**AC servo motor, 750 W, 80 mm flange**

**Who it is for**
- We sell servo drives to builders of packaging, assembly and handling machines. They need a matching motor that starts and stops quickly and always knows its position.
- We have it made under contract: 60,000 a year.

**Performance**
- 750 W at 3000 r/min; 6000 r/min at most
- 2.39 N m continuous, 7.16 N m peak
- Rotor inertia at most 1.2 kg cm²
- Absolute position to 23 bits a turn; turns still counted with the drive off
- Shaft load while running: 392 N across, at the middle of its free length, and 147 N along it. Bearings last 15,000 h at 3000 r/min.

**Must fit**
- Machine: 80 mm square flange, 70 h7 spigot 3 mm high, four M5 bolts on a 90 mm circle
- Shaft: 19 h6, 35 mm out, 6 mm key, M5 end thread
- Space for a 20 x 30 x 4 mm shaft seal, for a sealed variant
- Our drive: three-phase, 200 V, 4.1 A rms continuous, 17.4 A peak; it can weaken the field near top speed
- Feedback supply: 5 V, 0.15 A, and a 3.6 V battery
- Two short leads with our four-way and nine-way plugs

**Limits**
- At most 125 mm behind the mounting face, leads apart
- At most 15 mm above the flange's square, leads apart
- At most 2.6 kg
- Air up to 40 °C, bolted to a metal plate
- IP65, except at the shaft and the plugs

**Maker**
- A small-motor factory. Dies and moulds open in a straight line, without side slides. Coils are wound by machine.

The designer's answer:

**What the motor must carry**

750 W at 3000 r/min is 2.39 N m. The side load acts 17.5 mm in front of the mounting face. With bearing centres 10.5 and 83 mm behind the face, the front one carries 392 × 100.5 / 72.5 = 543 N and the rear one 151 N. Torque hardly loads a 19 mm shaft, so bearing life, heat and the sensor's position decide more than strength.

**1. Ten poles, to leave room for copper**

An 80 mm square leaves about 76 mm for the stator. With four poles, a 0.6 T mean field and 1.5 T in the iron, the ring behind the teeth must be π × 43 / 4 × 0.6 / 2 / 1.5 = 6.8 mm thick. Ten poles need 2.7 mm. The difference goes to the winding, so I take ten poles and twelve wound teeth.

- Stator: 76.4 mm outside, 43 mm bore, 45 mm long, of ninety 0.5 mm sheets.
- Winding: 40 turns of 0.71 mm wire a tooth. Separate teeth could be wound fuller, but they put twelve joints into the iron behind the slots. A closed ring has room for 44 turns beside the needle's lane, which is enough.
- Torque: with an estimated linkage of 0.058 Wb, 1.5 × 5 × 0.058 × 5.8 A = 2.5 N m. At 17.4 A the iron saturates, and I expect 7.2 N m.
- Voltage: 91 V peak a phase at 3000 r/min. At 6000 that is 315 V between lines against the drive's 283 V, so top speed needs field weakening.

**2. A light rotor that passes through the stator**

Twenty magnets, 10.6 mm wide and 3 mm thick, sit in two rows, each on ten flats. The two rows stand 3° apart, half the 6° cogging period. At 6000 r/min each 4.8 g magnet pulls with 37 N on 238 mm² of adhesive, 0.15 MPa; a glass wrap backs the bond. The rotor is 42.2 mm across, which leaves a 0.4 mm gap.

Ten windows under the magnets remove 50 g in all at 14.9 mm radius and save 0.11 kg cm². The rotor has 1.0 kg cm².

**3. The rear bearing fixes the shaft**

The front bearing is a 6004, since its 20 mm bore passes over the 19 mm shaft end. Its 42 mm outside passes through the stator, so the rotor goes in complete.

If the front bearing were fixed, 72.5 mm of steel and aluminium would grow apart by 0.05 mm over 60 K, half of what the position sensor allows. So the rear 6201 is clamped by a retainer plate and held on the shaft by a circlip. The front one floats against a 75 N wave washer.

The rear bearing then carries 147 + 75 = 222 N along the shaft, an equivalent load of about 450 N. At a 6.8 kN rating that gives some 19,000 h. A 6001 would reach about 10,000 h and fail. The front bearing, at 9.4 kN, reaches about 29,000 h.

**4. Holding the stator when the frame is hot**

The stator is shrunk into an aluminium frame with 0.07 mm of interference. Over 80 K the frame outgrows the steel by 11e-6 × 76.4 × 80 = 0.067 mm, and the grip is nearly gone. A key needs play to go in, and would knock at every reversal. Instead I pot the winding in the frame. The resin bonds to the bore, hooks round the stator's ledge and fills the lead opening. If that plug alone took peak torque, it would see 188 N / 49 mm² = 3.8 MPa; the resin's strength when hot and under reversals isn't shown yet, and must be had from its maker. The price is a stator that can't be rewound.

The frame is a square tube with relieved corners, because M5 heads on the 90 mm circle must sit behind the flange. One 76.33 mm bore centres the stator and both end pieces.

**5. Twenty-three bits behind the rear bearing**

One magnet period read to 14 bits is 512 times too coarse. A glass disc with 512 lines, each read to 14 bits, gives 2^23 steps; two vernier tracks make it absolute.

With the drive off nothing reads the disc, and turns would be lost. So two magnetic latches and a small counter on the back of the board follow a ring magnet on the hub, on battery power. The latches sit 4.2 mm behind the ring. A solid 12 mm magnet would give 34.6 mT there and the 7 mm hole takes off 25.2, which leaves 9 mT, three times the 3 mT they need. They stand at right angles, so the order of their changes shows which way the shaft turns. At 6000 r/min each follows 100 turns a second, and can follow 1000. At rest the three parts draw 2 × 1.5 + 2 = 5 µA.

Disc and mask stand 0.8 mm apart. A chosen shim sets this within 0.1 mm. The disc has 0.15 mm a side in which it is centred on the running shaft.

**6. Leads and sealing**

A ring-shaped board joins the coils. Its three phase cores rise through the frame into a low cap, so motor current stays out of the sensor's space. The signal lead leaves through a sloping turret on the rear cover. A hexagon ring crimped on each lead is boxed in against pull and twist. The earth core has about 10 mm of slack against the phases' 2 mm, so it comes taut last.

O-rings of 1.2 mm cord seal both frame ends at 20% squeeze. Hard feet or standoffs set the gaskets' squeeze under cover and caps.

**Making it**

- Frame: 6063 extrusion, bored, tapped and anodised; the outline is constant along its length. The oxide insulates, and a winding fault could leave the housing live: the earth lug's seat and all threads are masked from it, at the cost of one more step, and the earth path to frame, flange and bracket is measured on each motor.
- Front flange and rear bracket: A380 die castings with 0.5 mm for turning. The bracket's pilot and bearing seat are cut in one chucking.
- Stator and rotor sheets: M400-50A from progressive dies, interlocked by dimples.
- Shaft: C45, turned, milled and ground. Retainer: stamped S355, zinc plated.
- Insulators and encoder holder: moulded PPS-GF40. Slot liners: folded from bought class F laminate, aramid paper on PET film; the film alone is class B, good for 130 °C against 155.
- Encoder hub: turned 6061.
- Cover and caps: moulded PBT-GF30. The turret's slope faces the mould's opening, so no slide is needed; its slanted holes are drilled.
- Power-cap gasket: moulded silicone. Cover gasket: die-cut NBR. Grommets: moulded NBR.
- Boards: etched FR4.
- Bought: bearings, magnets, disc, opto chip, magnetic latches, turn counter, lamp, screws, O-rings, wire, liner laminate, resin and plugs.

**Assembly and service**

1. Line the slots, fit insulators and pins, wind the teeth, solder on the ring board.
2. Heat the frame, drop in the stator, solder the phase cores, pot.
3. Build the rotor and balance it. Press on both bearings, the rear one already clamped in its bracket, and fit the circlip.
4. Slide the rotor in from behind and screw down the bracket. Fit washer and flange.
5. Screw down the earth lug, measure the earth path and close the power cap.
6. Fit encoder holder, shim and hub. Centre and cure the disc, plug on the board, shift it until the tracks agree, and store the offsets.
7. Plug in the signal lead, close cover and encoder cap, fit the key.

The signal wires hang in a loop, so the cover comes back far enough to reach their plug. A new encoder board must be aligned again.

**Check against the brief**

| Target | Verdict |
|---|---|
| 2.39 N m continuous | To be tested; 2.5 N m expected at 4.1 A |
| 7.16 N m peak | To be tested; 7.2 N m expected, almost no margin; if it falls short, the teeth need up to 44 turns, which also raises the voltage |
| 6000 r/min | To be tested; depends on field weakening, and the current that brings 315 V under 283 V is still to be worked out |
| Inertia 1.2 kg cm² | Met, 1.0 |
| 23 bits, turns counted | Met in resolution, accuracy to be tested; turn counting on the battery to be tested, 9 mT expected at latches that need 3 |
| 15,000 h under shaft loads | Fatigue life met by calculation, about 19,000 h at the rear bearing; grease life when hot to be tested |
| Flange, shaft, seal space | Met: 80 mm square, spigot 70 h7 x 3, four 6 mm holes for M5 on 90; shaft 19 h6, 35 mm out, 6 mm key, M5 thread; seal recess 30 x 4 round a 20 mm journal |
| Drive, feedback supply, plugs | Plugs have four and nine ways, but the buyer must confirm their type, Mini-Universal MATE-N-LOK; supply currents to be tested |
| 125 mm behind the face | Met, 112 |
| 15 mm above the square | Met, 12.3 at the power cap |
| 2.6 kg | Met, about 2.3: stator iron 0.68, copper 0.21, rotor 0.6, the rest 0.8 |
| IP65 | To be tested; shaft and plugs are open |
| Air at 40 °C | To be tested; the encoder board may reach 85 °C, and more on a small plate, so its parts' limits and the smallest plate allowed must be settled before release |
| 60,000 a year, straight tooling | Processes suit; not costed |

design.py (build123d, millimetres) builds the pieces and their assembly, and ends with product, the parts list, where each made piece names the folder of its shop programs. Its other words: bodies: what moves as one, the first standing still; joins: how the copies of a body hold; joints: a tree, each at 0 in the pose drawn; flexible: thin and springy; cables: drawn only; order: each copy with the way it comes from, and how far; show: about six seconds of the product at work; stands: false if it is held, hung or bolted down; mounted: what a wall, door or bench holds; in_place: wound, tied or threaded where it sits; yearly: how many are made in a year; spec: the ratings, loads, sizes and flows of such a product; drives: what moves each axis; tolerances: datums, sizes and fits that matter, by piece. Part 1 of 3:

FILE: design.py
"""AC servo motor, 750 W, 200 V, 80 mm flange: 12 slots, 10 poles, 23-bit optical absolute encoder, lead wires.

Pieces on the shaft's axis are built with z pointing to the rear and y up. A size named ..._AT is a distance behind the mounting face.
"""

import math
from functools import cache

from build123d import *


# Mounting face: 80 mm servo flange with a 70 h7 spigot and four M5 bolts on a 90 circle
FLANGE = 80
FLANGE_R = 5
PLATE = 8
SPIGOT_D, SPIGOT_H = 70, 3
BOLT_CIRCLE, BOLT_HOLE = 90, 6
RECESS_D, RECESS_FLOOR = 30, 1  # takes the 20 x 30 x 4 oil seal of the sealed version
SHAFT_HOLE = 24
AXIS_HEIGHT = FLANGE / 2

# Outline of frame, rear bracket and cover
LOBE, LOBE_R, RELIEF_R = 26.3, 3.5, 6.5
GROOVES, GROOVE_FROM, GROOVE_PITCH, GROOVE_W, GROOVE_DEPTH = 10, 15, 0.8, 0.5, 0.15
FRAME_AT, BRACKET_AT, BRACKET_T = 9.5, 82, 4
FRAME_L = BRACKET_AT - FRAME_AT
DECK_AT = BRACKET_AT + BRACKET_T  # the bracket's rear face, on which encoder and cover stand
TIE_R, TIE_ANGLE, TIE_HOLE, TIE_L, TIE_THREAD = 42, 31, 4.5, 12, 10.5  # the M4 screws at both ends of the frame
POCKET_W, POCKET_DEPTH = 8.6, 5.5
LOCK_WASHER_D, LOCK_WASHER_BAND, LOCK_WASHER_T = 7.6, 1.5, 0.9  # DIN 127 B, captive under the head of each M4 screw
COVER_SCREW_R, COVER_SCREW_ANGLE, COVER_SCREW_L, COVER_THREAD = 41, 90 - TIE_ANGLE, 35, 9.5
M3_HOLE, M25_HOLE, TAPPING_HOLE, TAPPING_PILOT = 3.4, 2.9, 2.4, 1.9
CHAMFER = 0.4
STOCK = 0.5  # on cast faces that are turned
CAST_DRAFT, CORE_DRAFT, DRAFT = 1.5, 3, 1
CAST_R, MOULD_R = 1, 0.6  # at the floors of cored pockets

# Stator
STATOR_D, STATOR_BORE, STACK_L, SHEET = 76.4, 43, 45, 0.5
STACK_AT = 21
STACK_END = STACK_AT + STACK_L
SHEETS = round(STACK_L / SHEET)
DIMPLE_D, DIMPLE_H, DIMPLE_PRESS = 1.5, 0.25, 0.01  # half-sheared; the die presses each sheet's dimples into the pits of the sheet before
SLOTS = 12
SLOT_ANGLE = 360 / SLOTS
FIRST_TOOTH = 90 + SLOT_ANGLE / 2  # a slot lies at the top, under the lead opening
TOOTH_W, TOOTH_NECK, TOOTH_ROOT = 6.6, 22.9, 33.5
SLOT_OPENING, TOOTH_TIP, SLOT_R = 2.6, 0.8, 0.5
PEG_R, PEG_D, PEG_L, PEG_ROOM = 35.8, 2, 2.5, 0.15  # pilot holes and dimples alternate behind the teeth
LINER_T, LINER_PROUD, LINER_LIP = 0.25, 1.2, 0.3  # LINER_LIP: how far it passes the shoe's corner
BRIDGE_H, BRIDGE_R, INNER_WALL_H, FRONT_WALL_H, REAR_WALL_H, INSULATOR_WALL, INSULATOR_PEGS = 2, 0.8, 4, 6, 6.5, 1.2, 3
TERMINAL_X, TERMINAL_Y, TERMINAL_D, TERMINAL_L, TERMINAL_PRESS, TERMINAL_HOLE = 34.9, 3.5, 1, 8, 0.01, 1.3  # two pins behind each tooth, along and across it
TERMINAL_SEAT, TERMINAL_IN, WRAP_H = 4.3, 3.2, 1.5
# With the magnets at 100 C the winding gives 2.5 N m at 4.1 A rms, 7.2 N m at 17.4 A peak, and 91 V peak a phase at 3000 r/min; a phase has 0.85 ohm at 20 C
TURNS, WIRE_D = 40, 0.71  # 0.79 over the enamel, in five layers that have room for 44 turns
NEEDLE_LANE, COIL_BUILD = 2, 3.7  # what stays free between two coils, and the winding's greatest build
BOARD_T = 1.6
RING_BOARD_AT, RING_BOARD_D, RING_BOARD_BORE = STACK_END + REAR_WALL_H, 74, 50
PHASE_PADS, PHASE_HOLE = [(-2.8, 33), (0, 28), (2.8, 33)], 1.4  # U, V, W
RESIN_AT, RESIN_END = 14.5, 77  # set by the potting tool from the frame's ends, whatever the stack's length
RESIN_STEP_D, RESIN_INNER = 48.6, 4.5  # it steps back round the bearings, to so far beyond the stack

# Frame bore and pilots
SHRINK = 0.07  # centres the stator; the resin, cast in the frame round the ledge and into the lead opening, holds it when heat eases the fit
FRAME_BORE = STATOR_D - SHRINK
LEDGE_D, LEDGE_L, LEDGE_RAMP, LEAD_IN = 75.4, 3, 2, 0.5
PILOT_D, PILOT_L, PILOT_BORE, PILOT_CHAMFER, PILOT_RIB_L = FRAME_BORE - 0.02, 4.5, 69.4, 0.3, 3.5  # PILOT_RIB_L: the ribs inside stop short of the pilot's end
ORING_BORE, ORING_CORD, ORING_ROOT, ORING_GROOVE, ORING_IN = 74, 1.2, 74.4, 1.6, 1.4  # ORING_IN: from the frame's end to the cord
OPENING_W, OPENING_L, OPENING_R = 12, 5, 2.2

# Bearings
FRONT_BEARING = (20, 42, 12, 27, 6.35)  # 6004: bore, outside, width, inner ring, ball
REAR_BEARING = (12, 32, 10, 18.4, 6)  # 6201
SEAT_PLAY = 0.02
WASHER_AT, WASHER_D, WASHER_BORE, WASHER_T, WASHER_H = 2.5, 41.6, 35, 0.5, 2
FRONT_BEARING_AT = WASHER_AT + WASHER_H
FRONT_BEARING_END = FRONT_BEARING_AT + FRONT_BEARING[2]
FRONT_BOSS_D, FRONT_BOSS_END = 48, 15.5
REAR_BEARING_AT = 78
REAR_BEARING_END = REAR_BEARING_AT + REAR_BEARING[2]
REAR_BOSS_D, REAR_BOSS_END, REAR_BOSS_HOLE = 38, 90, 27.5
RETAINER_D, RETAINER_T, RETAINER_SCREW_R, RETAINER_SCREW_L = 47, 3, 19.5, 16
RETAINER_PINCH = 0.25  # the outer ring stands proud of its seat even when 0.12 narrow, so that the retainer clamps it
CIRCLIP_GROOVE, CIRCLIP_SLOT, CIRCLIP_T = 11.5, 1.1, 1

# Shaft: 19 h6 with a DIN 6885 key 6 x 6 and an M5 end thread
SHAFT_D, SHAFT_OUT, TIP_CHAMFER = 19, 35, 0.5
KEY_W, KEY_L, KEYWAY_L, KEYWAY_DEPTH = 6, 22, 25, 3.5
KEYWAY_W = KEY_W - 0.03  # P9
KEY_ANGLE = 42
END_THREAD, END_THREAD_L, END_DRILL_L = 5, 10, 13
COLLAR_D, CORE_BORE, CORE_PRESS, NECK_D = 26, 24, 0.03, 16
CORE_SEAT_END = STACK_END + 1
STUB_AT, STUB_END, HUB_BORE, STUB_THREAD_L, STUB_DRILL_L = 90.5, 94.5, 8, 7.5, 10
RELIEF_W, RELIEF_DEPTH = 1.3, 0.2  # grinding reliefs

# Rotor
POLES, CORE_FLAT, NIB_H = 10, 17.8, 0.6
WINDOW_R, WINDOW_L, WINDOW_W = 14.9, 5, 3.4  # under each magnet's middle, where little flux runs; the rotor has 1.0 kg cm2
MAGNET_W, MAGNET_T, MAGNET_EDGE, GLUE_LINE = 10.6, 3, 2, 0.1
MAGNET_SEAT = CORE_FLAT + GLUE_LINE
ROWS, ROW_SKEW = 2, 3  # the rows stand half a cogging period apart
ROW_L = STACK_L / ROWS
ROTOR_D, WRAP_BORE, ADHESIVE_D = 42.2, 41, 39.6
PUTTY_R, PUTTY_ANGLE, PUTTY_D, PUTTY_H = 15.4, 198, 4, 2

# Encoder
DISC_AT, DISC_D, DISC_BORE, DISC_T, TRACK_R = 96.6, 48, 16, 1, 22  # 512 lines of 0.27 pitch, each read to 14 bits
DISC_ROOM = 0.15  # a side, in which the disc is centred on the running shaft
SHIM_D, SHIM_T = 14, 0.5  # DIN 988, chosen from 0.1 to 1 to set the gap between disc and mask within 0.1
HUB_AT = STUB_AT + SHIM_T
HUB_NECK, HUB_FLANGE, HUB_FLANGE_T, HUB_END = 12, 21, 1.5, 98
COUNT_MAGNET = (12, 7, 1.5)
TURN_SENSORS, TURN_COUNTER_SPOT = [((-2.5, 0), 0), ((2.5, 0), 90)], (0, -8)  # on the board's back, clear of the hub's screw; the two latches stand at right angles
HUB_SCREW_AT = HUB_END - COUNT_MAGNET[2]
FLOOR_AT, HOLDER_WALL, HOLDER_D, HOLDER_HOLE = 93.2, 1.5, 58, 24
POST_R, POST_D, POST_SCREW_L = 28.5, 6.2, 20
HOLDER_PEG_R, HOLDER_PEG_ANGLES, HOLDER_PEG_HOLE = 28, (20, 160), 2.1
ENCODER_BOARD_AT, ENCODER_BOARD_D, ENCODER_BOARD_FLAT, BOARD_SCREW_HOLE = 100, 65, 29, 3  # the board shifts 0.25 on its screws, to bring the mask onto the tracks
SENSOR_W, SENSOR_H, MASK_T = 5, 0.9, 0.7  # they leave 0.8 to the disc
LAMP_D, LAMP_H, LAMP_HOLE = 4.7, 5, 0.7  # TO-46
SOCKET_Y, SOCKET_H, PLUG_OUT, ENCODER_WAYS, SOCKET_PITCH = 26, 4.25, 1.6, 7, 1.25
LIGHT_BOARD_AT, LIGHT_BOARD_T, LIGHT_BOARD_W, LIGHT_BOARD_Y = 89.1, 1, 27, (-30.5, -19.5)
LIGHT_AT = LIGHT_BOARD_AT + LIGHT_BOARD_T
LIGHT_SCREWS = [(-10, -25.5), (10, -25.5)]
HEADER_Y, PIN_PITCH, PIN_HOLE, PIN_W, LAMP_SOCKET_H = -27.6, 2.54, 1, 0.64, 5

# Rear cover and encoder cap
COVER_GASKET_T, COVER_GASKET_FREE, FOOT_LAP = 0.9, 1.2, 0.9  # FOOT_LAP: how far each foot reaches past its screw's middle
COVER_AT = DECK_AT + COVER_GASKET_T
COVER_END, COVER_WALL, COVER_INSET, COVER_EDGE_R = 109, 2, 0.2, 1.5
COVER_L = COVER_END - COVER_AT
CROWN_D, CROWN_H = 60, 3
NOTCH_W, NOTCH_L = 8.4, 5.2
CORE_HOLE_R, CORE_HOLE_D = 40.8, 4.8  # cores out the lobes behind the notches
TURRET_W, TURRET_FOOT, SLOPE, SLOPE_L = 24, 41.2, 30, 16
TURRET_SCREW_X, TURRET_SCREW_L, LIGHT_SCREW_L = 8, 13, 8
TURRET_FLOOR, TURRET_FLOOR_T, FLOOR_DRAFT, TURRET_WALL, TURRET_HOLE, TURRET_DRILL_L = 42, 3.5, 0.6, 1.5, 6.5, 11
SCREW_RIB_W, SCREW_RIB_Y = 4.4, 33.8  # under the turret's floor; the cap's screws end blind in them
RING_SEAT_D, SEAT_WEB_T, SEAT_WEB_FROM = 9.5, 1.4, 10.5  # the encoder lead's ring sits in the floor and on a web behind it
ENCODER_CAP_T, COLLAR_HOLE = 1.6, 7.4
GROMMET_T, GROMMET_FREE, COLLAR_IN, SLEEVE_D = 1.1, 1.4, 1.2, 4.3

# Power cap
CAP_W, CAP_L, CAP_FROM, CAP_SHOULDER, CAP_H, CAP_WALL = 35, 31.5, 53, 5.2, 11.3, 1.8
CAP_TOP_W, CAP_TOP_L = 30, 23
CAP_GASKET_T, CAP_GASKET_FREE, CAP_GASKET_PROUD = 1, 1.3, 0.4
SEAL_RIB_AT = 80  # presses the gasket onto the frame, ahead of the joint with the bracket
CAP_SCREW_X, CAP_SCREW_AT, CAP_SCREW_L, CAP_POCKET_W, CAP_POCKET_FLOOR, CAP_STANDOFF_D = 13.5, 65, 10, 6, 5.6, 4.6
ARCH_W, CABLE_HEIGHT = 7.8, 4.6  # the cable's middle above the frame
BLOCK_W, BLOCK_ROOM, BLOCK_L, BLOCK_FREE_L, BLOCK_SQUEEZE, RIB_T = 11, 13.8, 4, 4.5, 0.8, 1.2  # the power lead's grommet and its box
CABLE_GRIP = 0.5  # each grommet's bore is so much under its cable
POWER_RING_AF, POWER_RING_L, ENCODER_RING_AF, ENCODER_RING_L = 9, 3, 8, 2.5  # a hexagon crimped on each lead's sheath is boxed in against pull, push and twist
RING_PLAY, RING_ARCH_W, CRIMP_BITE = 0.1, 7, 0.4  # CRIMP_BITE: each ring's bore is so much under its sheath
EARTH_X, EARTH_AT, EARTH_ANGLE, LUG_T, LUG_L = 12.4, 76.5, 172, 0.75, 9
POWER_CABLE_D, ENCODER_CABLE_D, CORE_D, SIGNAL_D = 6.5, 5.2, 1.6, 0.8
CORE_AT = RING_BOARD_AT + BOARD_T + CORE_D / 2  # the phase cores lie on the board, and rise through the frame's opening
PLUG_PITCH, PLUG_L = 4.14, 23.7
POWER_PLUG_AT, ENCODER_PLUG_AT = (68, 92), (94, 106)
LABEL_AT, LABEL_HEIGHT, LABEL_SIDE, LABEL_T = 44, 38.8, 16, 0.1

ON_BASE, UNDER_BASE = (Align.CENTER, Align.CENTER, Align.MIN), (Align.CENTER, Align.CENTER, Align.MAX)
MOTOR = Plane((0, 0, AXIS_HEIGHT), x_dir=(-1, 0, 0), z_dir=(0, 1, 0)).location
SLOPE_PLANE = Plane((0, TURRET_FOOT, 0), x_dir=(-1, 0, 0), z_dir=(0, math.cos(math.radians(SLOPE)), -math.sin(math.radians(SLOPE))))
SLOPE_PLANE = SLOPE_PLANE.shift_origin(SLOPE_PLANE.from_local_coords((0, SLOPE_L / 2)))  # the middle of the turret's front slope


def polar(radius, angle):
    return radius * math.cos(math.radians(angle)), radius * math.sin(math.radians(angle))


def circle_of(radius, count, first):
    return [polar(radius, first + k * 360 / count) for k in range(count)]


def turned(corners, angle):
    """Corners (x, y) or (x, y, radius) turned about the origin."""
    c, s = polar(1, angle)
    return [(x * c - y * s, x * s + y * c, *rest) for x, y, *rest in corners]


def all_round(corners, count):
    return [corner for k in range(count) for corner in turned(corners, k * 360 / count)]


def rounded(corners):
    """The face inside corners (x, y) or (x, y, radius)."""
    with BuildSketch() as face:
        Polygon(*[corner[:2] for corner in corners], align=None)
        for radius in sorted({corner[2] for corner in corners if corner[2:]}):
            spots = [Vector(*corner[:2]) for corner in corners if corner[2:] == (radius,)]
            fillet([v for v in face.vertices() if any((Vector(v) - spot).length < 1e-6 for spot in spots)], radius)
    return face.sketch if face.face().normal_at().Z > 0 else Sketch([-face.face()])


def at_height(sketch, z):
    return Pos(0, 0, z) * sketch


def half_section(corners):
    """Corners (radius, z) as a face to revolve about z."""
    return Plane.XZ * rounded(corners)


def core_plug(sketch, depth, angle, radius):
    """What a core takes out of a casting, from z = 0 upward, with its end rounded."""
    with BuildPart() as plug:
        extrude(sketch, amount=depth, dir=(0, 0, 1), taper=angle)
        fillet(plug.edges().group_by(Axis.Z)[-1], radius)
    return plug.part


def ring(outside, bore, thick, bevel=0):
    with BuildPart() as part:
        with BuildSketch():
            Circle(outside / 2)
            Circle(bore / 2, mode=Mode.SUBTRACT)
        extrude(amount=thick)
        if bevel:
            chamfer(part.edges().filter_by(GeomType.CIRCLE), bevel)
    return part.part


def dimpled(sheet, spots):
    """A sheet with a half-sheared peg under each spot, and its pit above."""
    with BuildPart() as part:
        add(sheet)
        with Locations(spots):
            Cylinder((DIMPLE_D + DIMPLE_PRESS) / 2, DIMPLE_H, align=UNDER_BASE)
        with Locations([(x, y, SHEET) for x, y in spots]):
            Cylinder(DIMPLE_D / 2, DIMPLE_H, align=UNDER_BASE, mode=Mode.SUBTRACT)
    return part.part


TIE_SPOTS = circle_of(TIE_R, 4, TIE_ANGLE)
BOLT_SPOTS = circle_of(BOLT_CIRCLE / 2, 4, 45)
COVER_SPOTS = circle_of(COVER_SCREW_R, 4, COVER_SCREW_ANGLE)
RETAINER_SPOTS = circle_of(RETAINER_SCREW_R, 3, 90)
POST_SPOTS = circle_of(POST_R, 4, 45)
HOLDER_PEG_SPOTS = [polar(HOLDER_PEG_R, angle) for angle in HOLDER_PEG_ANGLES]
TEETH = [FIRST_TOOTH + k * SLOT_ANGLE for k in range(SLOTS)]
LED_SPOTS = [(side * PIN_PITCH / 2, -TRACK_R) for side in (-1, 1)]
HEADER_SPOTS = [(side * PIN_PITCH / 2, HEADER_Y) for side in (-1, 1)]


# ---------------------------------------------------------------- housing

def body_corners(inset=0):
    """The square with its corners relieved for the mounting bolts."""
    side, lobe = FLANGE / 2 - inset, LOBE - inset
    return all_round([(side, lobe, LOBE_R - inset), (lobe, lobe, RELIEF_R + inset), (lobe, side, LOBE_R - inset)], 4)


def groove_corners():
    """The fine lengthwise grooves in both sides of the frame, each a shallow vee."""
    heights = [way * (GROOVE_FROM + k * GROOVE_PITCH) for way in (-1, 1) for k in range(GROOVES)]
    return [[(side * FLANGE / 2, y - GROOVE_W / 2), (side * (FLANGE / 2 - GROOVE_DEPTH), y), (side * FLANGE / 2, y + GROOVE_W / 2)] for side in (-1, 1) for y in heights]


def ribbed_pockets(inner, outer, count, first, rib=2.5):
    """Ring sectors between radial ribs."""
    with BuildSketch() as pockets:
        Circle(outer)
        Circle(inner, mode=Mode.SUBTRACT)
        with PolarLocations(outer / 2, count, first):
            Rectangle(outer + 2, rib, mode=Mode.SUBTRACT)
        fillet(pockets.vertices(), 2)
    return pockets.sketch


def pilot_profile():
    """(radius, distance from the frame's end) along a pilot with its O-ring groove and lead-in."""
    r, root, near, far = PILOT_D / 2, ORING_ROOT / 2, ORING_IN - ORING_GROOVE / 2, ORING_IN + ORING_GROOVE / 2
    return [(r, 0), (r, near), (root, near), (root, far), (r, far), (r, PILOT_L - PILOT_CHAMFER), (r - PILOT_CHAMFER, PILOT_L)]


def screw_pockets():
    """The pockets for the flange screws, open to the plate's edge."""
    x, y = TIE_SPOTS[0]
    with BuildSketch() as pockets:
        with PolarLocations(0, 4):
            with Locations((x + POCKET_W / 2, y)):
                SlotCenterToCenter(POCKET_W, POCKET_W)
    return pockets.sketch


def pocket_cutter():
    with BuildPart() as cutter:
        extrude(at_height(screw_pockets(), -STOCK), amount=POCKET_DEPTH + STOCK, taper=CORE_DRAFT)
    return cutter.part


@cache
def flange_casting():
    """The front flange as it leaves the die, which parts at the back of the plate."""
    pilot_end, rib_end, seat, lean = FRAME_AT + PILOT_L, FRAME_AT + PILOT_RIB_L, FRONT_BEARING[1] / 2 - STOCK, math.tan(math.radians(CORE_DRAFT))
    with BuildPart() as casting:
        with BuildSketch(Plane.XY.offset(PLATE).rotated((180, 0, 0))):
            RectangleRounded(FLANGE, FLANGE, FLANGE_R)
        extrude(amount=PLATE + STOCK, taper=CAST_DRAFT)
        extrude(at_height(rounded(body_corners(0.1)), PLATE), amount=FRAME_AT - PLATE + STOCK, taper=CORE_DRAFT)
        add(pocket_cutter(), mode=Mode.SUBTRACT)
        revolve(half_section([(0, -SPIGOT_H), (SPIGOT_D / 2 + STOCK, -SPIGOT_H), (SPIGOT_D / 2 + STOCK + 0.15, -STOCK), (0, -STOCK)]), Axis.Z)
        revolve(half_section([(0, FRAME_AT), (PILOT_D / 2 + STOCK + 0.1, FRAME_AT), (PILOT_D / 2 + STOCK - 0.1, pilot_end), (PILOT_BORE / 2 + 0.5, pilot_end),
                              (PILOT_BORE / 2, rib_end), (FRONT_BOSS_D / 2, rib_end), (FRONT_BOSS_D / 2 - 0.2, FRONT_BOSS_END), (0, FRONT_BOSS_END)]), Axis.Z)
        cored = ribbed_pockets(FRONT_BOSS_D / 2, PILOT_BORE / 2, 8, 22.5)
        add(Location((0, 0, rib_end), (180, 0, 0)) * core_plug(cored, rib_end - STOCK, CORE_DRAFT, CAST_R), mode=Mode.SUBTRACT)
        floor, hole = WASHER_AT + STOCK, SHAFT_HOLE / 2 - STOCK
        revolve(half_section([(0, -SPIGOT_H), (RECESS_D / 2 - STOCK + 0.1, -SPIGOT_H), (RECESS_D / 2 - STOCK - 0.15, RECESS_FLOOR - STOCK), (hole - 0.2, RECESS_FLOOR - STOCK), (hole, floor),
                              (seat - 0.3, floor), (seat - 0.3 + (FRONT_BOSS_END - floor) * lean * 0.8, FRONT_BOSS_END), (0, FRONT_BOSS_END)]), Axis.Z, mode=Mode.SUBTRACT)
        with BuildSketch(Plane.XY.offset(PLATE).rotated((180, 0, 0))):
            with Locations(BOLT_SPOTS):
                Circle(BOLT_HOLE / 2 - 0.3)
        extrude(amount=PLATE + STOCK, taper=CORE_DRAFT + 0.5, mode=Mode.SUBTRACT)
        with Locations([(x, y, FRAME_AT + STOCK) for x, y in circle_of(TIE_R, 4, COVER_SCREW_ANGLE)]):
            Cone(1.6, 2, 7, align=UNDER_BASE, mode=Mode.SUBTRACT)  # cores out the plain lobes
    return casting.part


def make_front_flange():
    far, seat, hole, recess, spigot = FLANGE, (FRONT_BEARING[1] + SEAT_PLAY) / 2, SHAFT_HOLE / 2, RECESS_D / 2, SPIGOT_D / 2
    with BuildPart() as flange:
        add(flange_casting())
        revolve(half_section([(spigot - CHAMFER, -SPIGOT_H), (spigot, CHAMFER - SPIGOT_H), (spigot, 0), (far, 0), (far, -SPIGOT_H)]), Axis.Z, mode=Mode.SUBTRACT)
        revolve(half_section([(far, FRAME_AT), *[(r, FRAME_AT + z) for r, z in pilot_profile()], (far, FRAME_AT + PILOT_L)]), Axis.Z, mode=Mode.SUBTRACT)
        revolve(half_section([(0, -SPIGOT_H), (recess + CHAMFER, -SPIGOT_H), (recess, CHAMFER - SPIGOT_H), (recess, RECESS_FLOOR), (hole, RECESS_FLOOR), (hole, WASHER_AT), (seat, WASHER_AT),
                              (seat, FRONT_BOSS_END - CHAMFER), (seat + CHAMFER, FRONT_BOSS_END), (0, FRONT_BOSS_END)]), Axis.Z, mode=Mode.SUBTRACT)
        with Locations(Plane.XY.rotated((180, 0, 0))):
            with Locations(BOLT_SPOTS):
                CounterSinkHole(BOLT_HOLE / 2, BOLT_HOLE / 2 + 0.3, counter_sink_angle=90)
        with Locations(TIE_SPOTS):
            Hole(TIE_HOLE / 2)
    return flange.part


def bore_profile():
    """(radius, z) through the frame from its rear end: one bore for both pilots and the stator, which stops on a ledge."""
    r, ledge, stop = FRAME_BORE / 2, LEDGE_D / 2, STACK_AT - FRAME_AT
    return [(r + 0.3, FRAME_L), (r, FRAME_L - LEAD_IN), (r, stop), (ledge, stop), (ledge, stop - LEDGE_L), (r, stop - LEDGE_L - LEDGE_RAMP), (r, LEAD_IN), (r + 0.3, 0)]


FRAME_TOP_HOLES = [(-CAP_SCREW_X, CAP_SCREW_AT - FRAME_AT, 2.5, 0.45), (CAP_SCREW_X, CAP_SCREW_AT - FRAME_AT, 2.5, 0.45), (-EARTH_X, EARTH_AT - FRAME_AT, 3, 0.5)]  # x, z, thread, pitch
FRAME_END_HOLES = [(TIE_SPOTS, 0, 1, 4, 0.7, TIE_THREAD), (TIE_SPOTS, FRAME_L, -1, 4, 0.7, TIE_THREAD), (COVER_SPOTS, FRAME_L, -1, 3, 0.5, COVER_THREAD)]  # spots, z, way, thread, pitch, depth


def tapped_hole(d, pitch, depth, drilled):
    """Half section of a blind tapped hole from z = 0 along +z, with the drill's point."""
    core = (d - pitch) / 2
    return half_section([(0, 0), (d / 2, 0), (d / 2, depth), (core, depth), (core, drilled), (0, drilled + core / math.tan(math.radians(70)))])


def make_frame():
    with BuildPart() as frame:
        with BuildSketch():
            add(rounded(body_corners()))
            add([rounded(groove) for groove in groove_corners()], mode=Mode.SUBTRACT)
        extrude(amount=FRAME_L)
        revolve(half_section([(0, FRAME_L), *bore_profile(), (0, 0)]), Axis.Z, mode=Mode.SUBTRACT)
        top = Plane((0, FLANGE / 2, 0), x_dir=(1, 0, 0), z_dir=(0, -1, 0))
        with BuildSketch(top):
            with Locations((0, CORE_AT - FRAME_AT)):
                RectangleRounded(OPENING_W, OPENING_L, OPENING_R)  # lead opening
            for x, z, d, _ in FRAME_TOP_HOLES:
                with Locations((x, z)):
                    Circle(d / 2)
        extrude(amount=8, mode=Mode.SUBTRACT)
        for spots, z, way, d, pitch, depth in FRAME_END_HOLES:
            hole = revolve(tapped_hole(d, pitch, depth, depth + 3 * pitch), Axis.Z, mode=Mode.PRIVATE)
            with Locations([Location((x, y, z), (0 if way > 0 else 180, 0, 0)) for x, y in spots]):
                add(hole, mode=Mode.SUBTRACT)
    return frame.part


BOSS_FROM = REAR_BEARING_AT + RETAINER_PINCH - BRACKET_AT  # the rear bearing's boss, from the frame's end
BOSS_TO, SEAT_FLOOR = REAR_BOSS_END - BRACKET_AT, REAR_BEARING_END - BRACKET_AT


@cache
def bracket_casting():
    """The rear bracket as it leaves the die, which parts at the front of the plate. Its inside is."""
    seat, hole = REAR_BEARING[1] / 2 - STOCK, REAR_BOSS_HOLE / 2
    with BuildSketch() as boss:
        Circle(REAR_BOSS_D / 2)
        with Locations(RETAINER_SPOTS):
            Circle(3.6)
        fillet([v for v in boss.vertices() if abs(Vector(v).length - REAR_BOSS_D / 2) < 1e-6 and abs(v.Y) > 1e-6], 1.5)
    with BuildPart() as casting:
        extrude(at_height(rounded(body_corners()), -STOCK), amount=BRACKET_T + STOCK, taper=CAST_DRAFT)
        revolve(half_section([(0, -STOCK), (PILOT_D / 2 + STOCK + 0.1, -STOCK), (PILOT_D / 2 + STOCK - 0.1, -PILOT_L), (PILOT_BORE / 2 + 0.5, -PILOT_L),
                              (PILOT_BORE / 2, -PILOT_RIB_L), (0, -PILOT_RIB_L)]), Axis.Z)
        add(at_height(core_plug(ribbed_pockets(REAR_BOSS_D / 2, PILOT_BORE / 2, 3, 90), PILOT_RIB_L, 2 * CORE_DRAFT, CAST_R), -PILOT_RIB_L), mode=Mode.SUBTRACT)
        extrude(boss.sketch, amount=BOSS_TO, taper=CORE_DRAFT - 1)
        extrude(Plane.XY.rotated((0, 180, 0)) * boss.sketch, amount=STOCK - BOSS_FROM, taper=CORE_DRAFT)
        revolve(half_section([(0, BOSS_FROM - STOCK), (seat + 0.25, BOSS_FROM - STOCK), (seat - 0.3, SEAT_FLOOR - STOCK), (hole - STOCK, SEAT_FLOOR - STOCK), (hole - STOCK - 0.25, BOSS_TO), (0, BOSS_TO)]), Axis.Z, mode=Mode.SUBTRACT)
    return casting.part


def make_rear_bracket():
    far, seat, hole = FLANGE, REAR_BEARING[1] / 2, REAR_BOSS_HOLE / 2
    with BuildPart() as bracket:
        add(bracket_casting())
        revolve(half_section([(far, 0), *[(r, -z) for r, z in pilot_profile()], (far, -PILOT_L)]), Axis.Z, mode=Mode.SUBTRACT)
        revolve(half_section([(0, BOSS_FROM - 1), (25, BOSS_FROM - 1), (25, BOSS_FROM), (seat + CHAMFER, BOSS_FROM), (seat, BOSS_FROM + CHAMFER), (seat, SEAT_FLOOR), (hole, SEAT_FLOOR), (hole, BOSS_TO), (0, BOSS_TO)]), Axis.Z, mode=Mode.SUBTRACT)
        for spots, d in ((TIE_SPOTS, TIE_HOLE), (COVER_SPOTS + RETAINER_SPOTS, M3_HOLE), (POST_SPOTS, 2.5), (HOLDER_PEG_SPOTS, HOLDER_PEG_HOLE)):
            with Locations(spots):
                Hole(d / 2)
    return bracket.part


def make_bearing_retainer():
    """Clamps the rear bearing's outer ring."""
    with BuildPart() as retainer:
        with BuildSketch():
            Circle(RETAINER_D / 2)
            Circle(REAR_BOSS_HOLE / 2, mode=Mode.SUBTRACT)
            with Locations(RETAINER_SPOTS):
                Circle(1.5, mode=Mode.SUBTRACT)
        extrude(amount=RETAINER_T)
    return retainer.part


# ---------------------------------------------------------------- stator

def slot_side(inset=0):
    """A slot's corners on one side of its middle line, which is the x axis: the shoe's corner, the tooth's neck and root, and the slot's bottom; inset moves them into the slot."""
    flank, half = TOOTH_W / 2 + inset, SLOT_ANGLE / 2
    shoe = Vector(*turned([(STATOR_BORE / 2 + TOOTH_TIP, -SLOT_OPENING / 2)], half)[0])
    back = (shoe - Vector(TOOTH_NECK, TOOTH_W / 2)).normalized()
    shoe += Vector(back.Y, -back.X) * inset
    neck = shoe - back * ((shoe.Y - flank) / back.Y)
    return [*turned([(shoe.X, shoe.Y), (neck.X, flank), (TOOTH_ROOT - inset, flank)], -half), ((TOOTH_ROOT - inset) / math.cos(math.radians(half)), 0)]


def both_sides(side):
    """Corners up to one on the x axis, and their mirror images back."""
    return [*side, *[(x, -y, *rest) for x, y, *rest in side[-2::-1]]]


def slot_corners():
    shoe, *bends = slot_side()
    return both_sides([(STATOR_BORE / 2 - 1.5, -SLOT_OPENING / 2), (*shoe, 0.3), *[(*bend, SLOT_R) for bend in bends]])


def stator_section():
    with BuildSketch() as section:
        Circle(STATOR_D / 2)
        Circle(STATOR_BORE / 2, mode=Mode.SUBTRACT)
        with PolarLocations(0, SLOTS, SLOT_ANGLE / 2):
            add(rounded(slot_corners()), mode=Mode.SUBTRACT)
    return section.sketch


PILOT_HOLES, STATOR_DIMPLES = circle_of(PEG_R, SLOTS // 2, 0), circle_of(PEG_R, SLOTS // 2, SLOT_ANGLE)


def make_stator_lamination():
    with BuildPart() as lamination:
        with BuildSketch():
            add(stator_section())
            with Locations(PILOT_HOLES):
                Circle(PEG_D / 2, mode=Mode.SUBTRACT)
        extrude(amount=SHEET)
    return dimpled(lamination.part, STATOR_DIMPLES)


LINER_L = STACK_L + 2 * LINER_PROUD


def liner_side(inset):
    """The corners along one face of the liner, from lip to lip."""
    shoe, *bends = slot_side(inset)
    lip = Vector(*shoe) + (Vector(*shoe) - Vector(*bends[0])).normalized() * LINER_LIP
    return both_sides([(lip.X, lip.Y), *[(*bend, SLOT_R - inset) for bend in bends]])


@cache
def make_slot_liner():
    """Folded film over one slot's bottom, both flanks and the backs of both shoes."""
    with BuildPart() as liner:
        extrude(rounded([*liner_side(0), *liner_side(LINER_T)[::-1]]), amount=LINER_L)
    return liner.part


TERMINALS = [(TERMINAL_X, side * TERMINAL_Y) for side in (-1, 1)]  # a coil's start and finish
TERMINAL_SPOTS = [spot for tooth in TEETH for spot in turned(TERMINALS, tooth)]


def insulator(wall_h):
    """One ring for a whole end face of the stack (z = 0), with pegs in the yoke: over each tooth a bridge for the turns, between an inner wall and the ring's own."""
    inner, lean = TOOTH_NECK - INSULATOR_WALL, DRAFT * 0.6
    with BuildPart() as tooth:
        with BuildSketch(Plane.YZ.offset(inner + 0.5)) as bridge:
            Trapezoid(TOOTH_W - 0.1, BRIDGE_H, 90 - DRAFT, align=(Align.CENTER, Align.MIN))
            fillet(bridge.vertices().group_by(Axis.Y)[-1], BRIDGE_R)
        extrude(amount=TOOTH_ROOT - inner)
        shoe = [(TOOTH_NECK, TOOTH_W / 2), (inner + 0.45, TOOTH_W / 2 + 0.8), (inner, TOOTH_W / 2 + 0.8)]
        extrude(rounded([*shoe, *[(x, -y) for x, y in shoe[::-1]]]), amount=INNER_WALL_H, taper=lean)
    with BuildPart() as body:
        for apothem, taper, mode in ((TOOTH_ROOT + INSULATOR_WALL, lean, Mode.ADD), (TOOTH_ROOT, -lean, Mode.SUBTRACT)):
            with BuildSketch():
                RegularPolygon(apothem, SLOTS, major_radius=False, rotation=SLOT_ANGLE / 2)
            extrude(amount=wall_h, taper=taper, mode=mode)
        with PolarLocations(0, SLOTS):
            add(tooth.part)
        with PolarLocations(PEG_R, INSULATOR_PEGS):
            Cone(PEG_D / 2 + 0.8, PEG_D / 2 + 0.7, BRIDGE_H, align=ON_BASE)
            Cone(PEG_D / 2 - PEG_ROOM - 0.1, PEG_D / 2 - PEG_ROOM, PEG_L, align=UNDER_BASE)
    return body.part


@cache
def make_front_insulator():
    return insulator(FRONT_WALL_H)


@cache
def make_rear_insulator():
    """Its wall carries the connection board, and is notched down to a seat round each terminal pin."""
    with BuildPart() as seat:
        with BuildSketch():
            with Locations((TERMINAL_X + 0.2, 0)):
                Rectangle(2.6, 2 * TERMINAL_Y + 3)
        extrude(amount=TERMINAL_SEAT, taper=DRAFT)
    with BuildPart() as notch:
        with BuildSketch(Plane.XY.offset(TERMINAL_SEAT)):
            Rectangle(4, 3.4)
        extrude(amount=REAR_WALL_H, taper=-CORE_DRAFT)
        with Locations((0, 0, TERMINAL_SEAT)):
            Cylinder((TERMINAL_D - TERMINAL_PRESS) / 2, TERMINAL_IN, align=UNDER_BASE)
    with BuildPart() as body:
        add(insulator(REAR_WALL_H))
        with PolarLocations(0, SLOTS):
            add(seat.part)
            with Locations(TERMINALS):
                add(notch.part, mode=Mode.SUBTRACT)
    return body.part


@cache
def make_terminal_pin():
    """Pointed at both ends; its knurl is drawn plain"""
    with BuildPart() as pin:
        Cylinder(TERMINAL_D / 2, TERMINAL_L, align=ON_BASE)
        chamfer(pin.edges().filter_by(GeomType.CIRCLE), 0.3)
    return pin.part


COIL_WIDE, COIL_LONG = TOOTH_W + 2 * LINER_T, STACK_L + 2 * BRIDGE_H  # inside
COIL_FROM, COIL_TO = TOOTH_NECK + 0.3, TOOTH_ROOT - LINER_T - 0.15  # along the tooth


def coil_outside():
    """The winding's envelope, which thickens beside the needle's lane as the slot widens, and its two ends, each wrapped twice round its terminal pin."""
    slope, lane = math.tan(math.radians(SLOT_ANGLE / 2)), NEEDLE_LANE / 2 / math.cos(math.radians(SLOT_ANGLE / 2))
    full_from = (COIL_WIDE / 2 + COIL_BUILD + lane) / slope
    with BuildPart() as outside:
        for along in (COIL_FROM, full_from, COIL_TO):
            build = COIL_BUILD - max(full_from - along, 0) * slope
            with BuildSketch(Plane.YZ.offset(along)):
                with Locations((0, STACK_L / 2)):
                    RectangleRounded(COIL_WIDE + 2 * build, COIL_LONG + 2 * build, BRIDGE_R + build)
        loft(ruled=True)
        with Locations([(x, y, STACK_L + TERMINAL_SEAT) for x, y in TERMINALS]):
            Cylinder(TERMINAL_D / 2 + WIRE_D + 0.05, WRAP_H, align=ON_BASE)
        with BuildSketch(Plane.YZ.offset(COIL_TO - 0.5)):
            with Locations([(y, STACK_L + TERMINAL_SEAT + WIRE_D / 2 + 0.1) for _, y in TERMINALS]):
                Circle(WIRE_D / 2)
        extrude(amount=TERMINAL_X - TERMINAL_D - COIL_TO + 0.7)
    return outside.part


@cache
def make_coil():
    """All twelve are wound the same way; the connection board reverses every second one. The turns round one tooth are one solid"""
    with BuildPart() as coil:
        add(coil_outside())
        with BuildSketch(Plane.YZ):
            with Locations((0, STACK_L / 2)):
                RectangleRounded(COIL_WIDE, COIL_LONG, BRIDGE_R)
        extrude(amount=STATOR_D / 2, mode=Mode.SUBTRACT)
        with Locations(TERMINALS):
            Hole(TERMINAL_D / 2)
    return coil.part


def make_connection_board():
    with BuildPart() as board:
        with BuildSketch():
            Circle(RING_BOARD_D / 2)
            Circle(RING_BOARD_BORE / 2, mode=Mode.SUBTRACT)
            for spots, d in ((TERMINAL_SPOTS, TERMINAL_HOLE), (PHASE_PADS, PHASE_HOLE)):
                with Locations(spots):
                    Circle(d / 2, mode=Mode.SUBTRACT)
        extrude(amount=BOARD_T)
    return board.part


FRONT_RING, REAR_RING = Location((0, 0, STACK_AT), (0, 0, FIRST_TOOTH)) * Rot(180, 0, 0), Location((0, 0, STACK_END), (0, 0, FIRST_TOOTH))
TERMINAL_AT = STACK_END + TERMINAL_SEAT - TERMINAL_IN


def make_encapsulation():
    """Resin cast in the frame on a mandrel, through the slots and round both coil ends, the board and the three soldered cores; z = 0 is the mounting face.
    It bonds to the frame at both ends of the stack, hooks round the ledge and fills the lead opening, so that it keys the stator without play."""
    bore, step, front, rear = STATOR_BORE / 2 + 0.1, RESIN_STEP_D / 2, STACK_AT - RESIN_INNER, STACK_END + RESIN_INNER
    wall = [(r, FRAME_AT + z) for r, z in bore_profile()[5:1:-1]]
    with BuildPart() as resin:
        revolve(half_section([(bore, front), (step, front), (step + 1, RESIN_AT), (FRAME_BORE / 2, RESIN_AT), *wall, (FRAME_BORE / 2, RESIN_END), (step + 0.2, RESIN_END), (step, rear), (bore, rear)]), Axis.Z)
        with BuildSketch(Plane.XZ.offset(0.2 - FLANGE / 2)):
            with Locations((0, CORE_AT)):
                RectangleRounded(OPENING_W, OPENING_L, OPENING_R)
        extrude(amount=3)
        split(bisect_by=Plane.XY.offset(RESIN_END), keep=Keep.BOTTOM)
        extrude(Location((0, 0, STACK_AT), (0, 0, FIRST_TOOTH)) * stator_section(), amount=STACK_L, mode=Mode.SUBTRACT)
        with Locations([(x, y, STACK_AT) for x, y in turned(STATOR_DIMPLES, FIRST_TOOTH)]):
            Cylinder((DIMPLE_D + DIMPLE_PRESS) / 2, DIMPLE_H, align=UNDER_BASE, mode=Mode.SUBTRACT)
        add([FRONT_RING * make_front_insulator(), REAR_RING * make_rear_insulator()], mode=Mode.SUBTRACT)
        for part, z, first in ((make_slot_liner(), STACK_AT - LINER_PROUD, FIRST_TOOTH + SLOT_ANGLE / 2), (coil_outside(), STACK_AT, FIRST_TOOTH)):
            with Locations((0, 0, z)):
                with PolarLocations(0, SLOTS, first):
                    add(part, mode=Mode.SUBTRACT)
        add(at_height(ring(RING_BOARD_D, RING_BOARD_BORE, BOARD_T), RING_BOARD_AT), mode=Mode.SUBTRACT)
        with Locations([(x, y, TERMINAL_AT) for x, y in TERMINAL_SPOTS]):
            Cylinder(TERMINAL_D / 2, TERMINAL_L, align=ON_BASE, mode=Mode.SUBTRACT)
        for x, y in PHASE_PADS:
            with BuildSketch(Plane.XZ.offset(CORE_D / 2 - y)):
                with Locations((x, CORE_AT)):
                    Circle(CORE_D / 2 + 0.05)
            extrude(amount=y - FLANGE / 2 - CORE_D, mode=Mode.SUBTRACT)
    return resin.part


# ---------------------------------------------------------------- rotor

def shaft_profile():
    """(radius, z) along the shaft from its tip, without reliefs and the circlip's groove."""
    out, front, collar, seat, neck, rear, stub = (d / 2 for d in (SHAFT_D, FRONT_BEARING[0], COLLAR_D, CORE_BORE + CORE_PRESS, NECK_D, REAR_BEARING[0], HUB_BORE - SEAT_PLAY))
    return [(out - TIP_CHAMFER, -SHAFT_OUT), (out, TIP_CHAMFER - SHAFT_OUT), (out, -SPIGOT_H), (front, 1 - SPIGOT_H), (front, FRONT_BEARING_END),
            (collar - CHAMFER, FRONT_BEARING_END), (collar, FRONT_BEARING_END + CHAMFER), (collar, STACK_AT), (seat, STACK_AT), (seat, STACK_END), (seat - CHAMFER, CORE_SEAT_END),
            (neck, CORE_SEAT_END), (neck, REAR_BEARING_AT), (rear, REAR_BEARING_AT), (rear, STUB_AT - CHAMFER), (rear - CHAMFER, STUB_AT), (stub, STUB_AT), (stub, STUB_END - CHAMFER), (stub - CHAMFER, STUB_END)]


SHAFT_GROOVES = [(FRONT_BEARING[0] - 2 * RELIEF_DEPTH, FRONT_BEARING_END - RELIEF_W, RELIEF_W), (REAR_BEARING[0] - 2 * RELIEF_DEPTH, REAR_BEARING_AT, RELIEF_W),
                 (CIRCLIP_GROOVE, REAR_BEARING_END, CIRCLIP_SLOT)]  # root diameter, from, width


def make_shaft():
    with BuildPart() as shaft:
        revolve(half_section([(0, -SHAFT_OUT), *shaft_profile(), (0, STUB_END)]), Axis.Z)
        for d, z, w in SHAFT_GROOVES:
            revolve(half_section([(d / 2, z), (d / 2 + 1, z), (d / 2 + 1, z + w), (d / 2, z + w)]), Axis.Z, mode=Mode.SUBTRACT)
        revolve(at_height(tapped_hole(END_THREAD, 0.8, END_THREAD_L, END_DRILL_L), -SHAFT_OUT), Axis.Z, mode=Mode.SUBTRACT)
        with Locations((0, 0, -SHAFT_OUT)):
            Cone(3, 2, 1, align=ON_BASE, mode=Mode.SUBTRACT)
        revolve(Location((0, 0, STUB_END), (180, 0, 0)) * tapped_hole(3, 0.5, STUB_THREAD_L, STUB_DRILL_L), Axis.Z, mode=Mode.SUBTRACT)
        with BuildSketch(Plane.YZ.offset(SHAFT_D / 2 - KEYWAY_DEPTH)):
            with Locations((0, -SHAFT_OUT)):
                SlotOverall(2 * KEYWAY_L, KEYWAY_W, rotation=90)
        extrude(amount=KEY_W, mode=Mode.SUBTRACT)
    return shaft.part


def core_corners():
    """Ten flats with a nib between each two, which locates the magnets."""
    half = MAGNET_W / 2 + GLUE_LINE
    return all_round([(CORE_FLAT + NIB_H, -half, 0.25), (CORE_FLAT, -half), (CORE_FLAT, half), (CORE_FLAT + NIB_H, half, 0.25)], POLES)


ROTOR_DIMPLES = circle_of(WINDOW_R, POLES // 2, 180 / POLES)


def make_rotor_lamination():
    with BuildPart() as lamination:
        with BuildSketch():
            add(rounded(core_corners()))
            Circle(CORE_BORE / 2, mode=Mode.SUBTRACT)
            with PolarLocations(WINDOW_R, POLES):
                SlotOverall(WINDOW_L, WINDOW_W, rotation=90, mode=Mode.SUBTRACT)
        extrude(amount=SHEET)
    return dimpled(lamination.part, ROTOR_DIMPLES)


def magnet_section():
    half, edge = MAGNET_W / 2, MAGNET_SEAT + MAGNET_EDGE
    with BuildSketch() as section:
        with BuildLine():
            Polyline((edge, half), (MAGNET_SEAT, half), (MAGNET_SEAT, -half), (edge, -half))
            ThreePointArc((edge, -half), (MAGNET_SEAT + MAGNET_T, 0), (edge, half))
        make_face()
    return section.sketch


def make_magnet():
    with BuildPart() as magnet:
        extrude(magnet_section(), amount=ROW_L, dir=(0, 0, 1))
    return magnet.part


def make_magnet_adhesive():
    """The glue line under one row of magnets, and what it fills between them."""
    with BuildPart() as adhesive:
        with BuildSketch():
            Circle(ADHESIVE_D / 2)
            add(rounded(core_corners()), mode=Mode.SUBTRACT)
            with PolarLocations(0, POLES):
                add(magnet_section(), mode=Mode.SUBTRACT)
        extrude(amount=ROW_L)
    return adhesive.part


ROW_TURNS = [(row - (ROWS - 1) / 2) * ROW_SKEW for row in range(ROWS)]


def make_magnet_wrap():
    """Resin-soaked glass tape, bedded on the magnets' crowns."""
    with BuildPart() as wrap:
        for row, turn in enumerate(ROW_TURNS):
            with BuildSketch(Plane.XY.offset(row * ROW_L)):
                Circle(ROTOR_D / 2)
                Circle(WRAP_BORE / 2, mode=Mode.SUBTRACT)
                with PolarLocations(0, POLES, turn):
                    add(magnet_section(), mode=Mode.SUBTRACT)
            extrude(amount=ROW_L)
    return wrap.part


def make_balancing_putty():
    with BuildPart() as dab:
        Cylinder(PUTTY_D / 2, PUTTY_H, align=ON_BASE)
        fillet(dab.edges().sort_by(Axis.Z)[-1], PUTTY_H - 0.5)
    return dab.part


# ---------------------------------------------------------------- encoder

def hub_profiles():
    """(radius, z) of the hub's outside, of the bore for the shaft's stub, and of the recess for magnet and screw head; z = 0 lies on the shim."""
    disc, end, floor, spigot = DISC_AT - HUB_AT, HUB_END - HUB_AT, HUB_SCREW_AT - HUB_AT, DISC_BORE / 2 - DISC_ROOM
    bore_l, recess = STUB_END - STUB_AT, COUNT_MAGNET[0] / 2 + 0.05
    outside = [(HUB_NECK / 2, 0), (HUB_NECK / 2, disc - HUB_FLANGE_T), (HUB_FLANGE / 2, disc - HUB_FLANGE_T), (HUB_FLANGE / 2, disc), (spigot, disc), (spigot, end - 0.3), (spigot - 0.3, end)]
    bore = [(HUB_BORE / 2 + 0.3, 0), (HUB_BORE / 2, 0.3), (HUB_BORE / 2, bore_l), (M3_HOLE / 2, bore_l)]
    return outside, bore, [(recess + 0.3, end), (recess, end - 0.3), (recess, floor), (M3_HOLE / 2, floor)]


def make_encoder_hub():
    outside, bore, recess = hub_profiles()
    with BuildPart() as hub:
        revolve(half_section([*outside, *recess, *bore[::-1]]), Axis.Z)
    return hub.part


HOLDER_PARTING = FLOOR_AT + HOLDER_WALL - DECK_AT  # the back of the holder's floor


def skirt_gap():
    """Opens the holder's skirt for the light board."""
    with BuildPart() as gap:
        with BuildSketch():
            with Locations((0, -HOLDER_D / 2)):
                Rectangle(LIGHT_BOARD_W + 2.5, 18)
        extrude(amount=FLOOR_AT - DECK_AT, taper=CORE_DRAFT)
    return gap.part

def make_encoder_holder():
    """A floor on a skirt, with four posts for the board, a tube for the light source, two bosses for its board, and a wall that keeps the wires off the disc."""
    r, floor, top, light, lean = HOLDER_D / 2, FLOOR_AT - DECK_AT, ENCODER_BOARD_AT - DECK_AT, LIGHT_AT - DECK_AT, 0.15
    with BuildPart() as holder:
        revolve(half_section([(HOLDER_HOLE / 2, HOLDER_PARTING), (r, HOLDER_PARTING), (r - lean, 0), (r - HOLDER_WALL, 0), (r - HOLDER_WALL - lean, floor, 0.6), (HOLDER_HOLE / 2 + 0.05, floor)]), Axis.Z)
        add(skirt_gap(), mode=Mode.SUBTRACT)
        guard = half_section([(r - HOLDER_WALL, HOLDER_PARTING), (r, HOLDER_PARTING), (r - lean, top - 0.4), (r - HOLDER_WALL + lean, top - 0.4)])
        revolve(Rot(0, 0, 45) * guard, Axis.Z, 90)
        pillars = [(POST_SPOTS, POST_D, 0, top), (LIGHT_SCREWS, 4.6, light, light + LIGHT_SCREW_L - 0.4), (HOLDER_PEG_SPOTS, 3.2, 0, None), ([(0, -TRACK_R)], LAMP_D + 2.5, light + 1.2, None)]
        for spots, d, low, high in pillars:
            with Locations([(x, y, HOLDER_PARTING) for x, y in spots]):
                Cone(d / 2 - lean, d / 2, HOLDER_PARTING - low, align=UNDER_BASE)
                if high:
                    Cone(d / 2, d / 2 - lean, high - HOLDER_PARTING, align=ON_BASE)
        with Locations(HOLDER_PEG_SPOTS):
            Cone(PEG_D / 2 - 0.15, PEG_D / 2, PEG_L, align=UNDER_BASE)
        for spots, d in ((LIGHT_SCREWS, TAPPING_PILOT), ([(0, -TRACK_R)], LAMP_D + 0.1)):
            with Locations(spots):
                Hole(d / 2)
        bolt = M25_HOLE / 2
        hole = revolve(half_section([(0, 0), (bolt + 0.1, 0), (bolt, HOLDER_PARTING), (bolt + 0.07, top), (0, top)]), Axis.Z, mode=Mode.PRIVATE)
        with Locations(POST_SPOTS):
            add(hole, mode=Mode.SUBTRACT)
        with BuildSketch(Plane.XY.offset(floor)):
            with Locations((0, HEADER_Y - 1)):
                RectangleRounded(6, 5, 1)  # the header pins pass here
        extrude(amount=HOLDER_WALL, mode=Mode.SUBTRACT)
    return holder.part


def make_encoder_board():
    with BuildPart() as board:
        with BuildSketch():
            Circle(ENCODER_BOARD_D / 2)
            with Locations((0, ENCODER_BOARD_FLAT)):
                Rectangle(ENCODER_BOARD_D, ENCODER_BOARD_D, align=(Align.CENTER, Align.MIN), mode=Mode.SUBTRACT)
            for spots, d in ((POST_SPOTS, BOARD_SCREW_HOLE), (HEADER_SPOTS, PIN_HOLE)):
                with Locations(spots):
                    Circle(d / 2, mode=Mode.SUBTRACT)
        extrude(amount=BOARD_T)
    return board.part


def make_light_board():
    low, high = LIGHT_BOARD_Y
    with BuildPart() as board:
        with BuildSketch():
            with Locations((0, (low + high) / 2)):
                Rectangle(LIGHT_BOARD_W, high - low)
            for spots, d in ((LIGHT_SCREWS, TAPPING_HOLE), (HEADER_SPOTS, PIN_HOLE), (LED_SPOTS, LAMP_HOLE)):
                with Locations(spots):
                    Circle(d / 2, mode=Mode.SUBTRACT)
        extrude(amount=LIGHT_BOARD_T)
    return board.part


def make_code_disc():
    return ring(DISC_D, DISC_BORE, DISC_T, 0.15)


def make_count_magnet():
    return ring(*COUNT_MAGNET, 0.15)


def make_turn_sensor():
    """A magnetic latch in an SOT-23 package, its leads on z = 0."""
    with BuildPart() as sensor:
        Box(2.9, 1.3, 1.1, align=ON_BASE)
        with Locations((-0.95, -0.9, 0), (0.95, -0.9, 0), (0, 0.9, 0)):
            Box(0.4, 0.6, 0.15, align=ON_BASE)
    return sensor.part


def make_turn_counter():
    """A low-power microcontroller in a QFN-20 package, its pads on z = 0."""
    with BuildPart() as counter:
        Box(3, 3, 0.85, align=ON_BASE)
    return counter.part


def make_photo_sensor():
    """The encoder's opto chip in a clear QFN-20 package, its pads on z = 0."""
    with BuildPart() as sensor:
        Box(SENSOR_W, SENSOR_W, SENSOR_H, align=ON_BASE)
    return sensor.part


def make_fixed_mask():
    """The chip's maker aligns it to the photodiodes and bonds it on."""
    with BuildPart() as mask:
        Box(3.2, 4, MASK_T, align=ON_BASE)
    return mask.part


def make_light_source():
    """A point emitter behind a collimating lens in a TO-46 can, its leads cut 1 mm under the board."""
    with BuildPart() as lamp:
        Cylinder(2, LAMP_H, align=ON_BASE)
        fillet(lamp.edges().sort_by(Axis.Z)[-1], 1.3)
        Cylinder(LAMP_D / 2, LAMP_H - 1.4, align=ON_BASE)
        Cylinder(2.7, 0.3, align=ON_BASE)
        with GridLocations(PIN_PITCH, 0, 2, 1):
            Cylinder(0.23, LIGHT_BOARD_T + 1, align=UNDER_BASE)
    return lamp.part


def make_header_pin():
    """A square pin in its plastic spacer, soldered into the light board."""
    with BuildPart() as pin:
        with Locations((0, 0, -3)):
            Box(PIN_W, PIN_W, 11.5, align=ON_BASE)
        chamfer(pin.edges().group_by(Axis.Z)[-1], 0.2)
        Box(PIN_PITCH - 0.1, PIN_PITCH - 0.1, 2.5, align=ON_BASE)
    return pin.part


def make_lamp_socket():
    """Takes the two header pins, so that the encoder board plugs on and lifts off; its springs are drawn closed on the pins."""
    with BuildPart() as socket:
        Box(2 * PIN_PITCH, 2.5, LAMP_SOCKET_H, align=ON_BASE)
        for width, depth, taper in ((PIN_W, LAMP_SOCKET_H - 0.6, 0), (1.6, 0.5, 45)):
            with BuildSketch(Plane.XY.offset(LAMP_SOCKET_H)):
                with GridLocations(PIN_PITCH, 0, 2, 1):
                    Rectangle(width, width)
            extrude(amount=-depth, taper=taper, mode=Mode.SUBTRACT)
        with GridLocations(PIN_PITCH, 0, 2, 1):
            Box(0.6, 0.25, 3, align=UNDER_BASE)
    return socket.part


def make_encoder_socket():
    """JST GH, 7 ways, side entry; the mouth faces +y, and its off-centre slot keys the plug."""
    with BuildPart() as socket:
        with Locations((0, 0.425, 0)):
            Box(12, 4.05, SOCKET_H, align=ON_BASE)
        with Locations((0, 1, 0.6)):
            Box(10.1, 3, 2.6, align=ON_BASE, mode=Mode.SUBTRACT)
        with Locations((3, 1, 3)):
            Box(1.1, 3, 0.8, align=ON_BASE, mode=Mode.SUBTRACT)
        with Locations((0, -2, 0)):
            with GridLocations(SOCKET_PITCH, 0, ENCODER_WAYS, 1):
                Box(0.3, 1, 0.3, align=ON_BASE)
    return socket.part


def make_board_plug():
    """In the socket's coordinates."""
    with BuildPart() as plug:
        with Locations((0, -0.5, 0.6)):
            Box(10, 2.95 + PLUG_OUT, 2.55, align=(Align.CENTER, Align.MIN, Align.MIN))
        with Locations((3, -0.5, 3)):
            Box(1, 2.95 + PLUG_OUT, 0.7, align=(Align.CENTER, Align.MIN, Align.MIN))
        with BuildSketch(Plane.XZ.offset(-2.45 - PLUG_OUT)):
            with Locations((0, 1.9)):
                with GridLocations(SOCKET_PITCH, 0, ENCODER_WAYS, 1):
                    Rectangle(0.9, 1.2)
        extrude(amount=1, mode=Mode.SUBTRACT)
    return plug.part


# ---------------------------------------------------------------- cover and caps

def cover_room_corners(inset=0):
    """The cover's inside, which steps round the notches and the screw holes."""
    side = FLANGE / 2 - COVER_INSET - COVER_WALL - inset
    return all_round([(side, 15.6 - inset, 1.2), (30 - inset, 15.6 - inset, 4.5), (30 - inset, 23 - inset / 2, 1.2), (25.2 - inset, 27.4 - inset / 2, 2), (23.6 - inset, 31.6 - inset, 1.2),
                      (17.6 - inset, 31.6 - inset, 2.5), (17.6 - inset, side, 1.2)], 4)


def notch_corners():
    """The room for a rear screw's head, open to the side and over the lobe."""
    x, y = (v - NOTCH_W / 2 for v in TIE_SPOTS[0])
    return [(x, y, NOTCH_W / 2), (x + 11, y), (x + 11, y + 11), (x, y + 11)]


def notch_cutter():
    with BuildPart() as cutter:
        for k in range(4):
            extrude(rounded(turned(notch_corners(), 90 * k)), amount=NOTCH_L, taper=CORE_DRAFT)
    return cutter.part


def turret_room():
    """The turret's hollow, which opens in its front slope. It is."""
    run, rise = polar(SLOPE_L, SLOPE)
    slope, rear = math.tan(math.radians(SLOPE)), COVER_L - COVER_WALL
    ceiling = TURRET_FOOT + rise - COVER_WALL / math.cos(math.radians(SLOPE))
    with BuildPart() as room:
        with BuildSketch(Plane.ZY):
            Polygon((0, TURRET_FLOOR), (rear, TURRET_FLOOR + rear * math.tan(math.radians(FLOOR_DRAFT))), (rear, ceiling - (rear - run) * slope), (run, ceiling), (0, ceiling + 0.3), align=None)
        extrude(amount=TURRET_W, both=True)
        with BuildSketch():
            Rectangle(TURRET_W - 2 * TURRET_WALL, 2 * FLANGE)
        extrude(amount=COVER_L, taper=DRAFT, mode=Mode.INTERSECT)
        with BuildSketch(Plane.XY.offset(rear)):
            Rectangle(SEAT_WEB_T, 2 * FLANGE)
        extrude(amount=SEAT_WEB_FROM - rear, taper=DRAFT * 0.6, mode=Mode.SUBTRACT)
    return room.part


def cover_room():
    crown = CROWN_D / 2 - COVER_WALL / 2
    with BuildPart() as room:
        extrude(rounded(cover_room_corners()), amount=COVER_L - COVER_WALL, dir=(0, 0, 1))
        draft(room.faces().filter_by(Plane.XY, reverse=True), Plane.XY, DRAFT)
        fillet(room.edges().group_by(Axis.Z)[-1], MOULD_R)
        with Locations((0, 0, COVER_L - COVER_WALL)):
            Cone(crown, crown - CROWN_H, CROWN_H, align=ON_BASE)
        with BuildSketch():  # thins the turret's floor
            with Locations((0, TURRET_FLOOR - TURRET_FLOOR_T)):
                RectangleRounded(2 * TURRET_SCREW_X, 4, 0.8, align=(Align.CENTER, Align.MAX))
        extrude(amount=COVER_L - COVER_WALL, taper=DRAFT * 0.6)
        with BuildSketch(Plane.XY.offset(COVER_L - COVER_WALL)):
            with Locations([(side * TURRET_SCREW_X, SCREW_RIB_Y - 0.2) for side in (-1, 1)]):
                RectangleRounded(SCREW_RIB_W + 0.4, 9, 1.5, align=(Align.CENTER, Align.MIN))
        extrude(amount=COVER_WALL - COVER_L, taper=DRAFT * 0.6, mode=Mode.SUBTRACT)
    return room.part
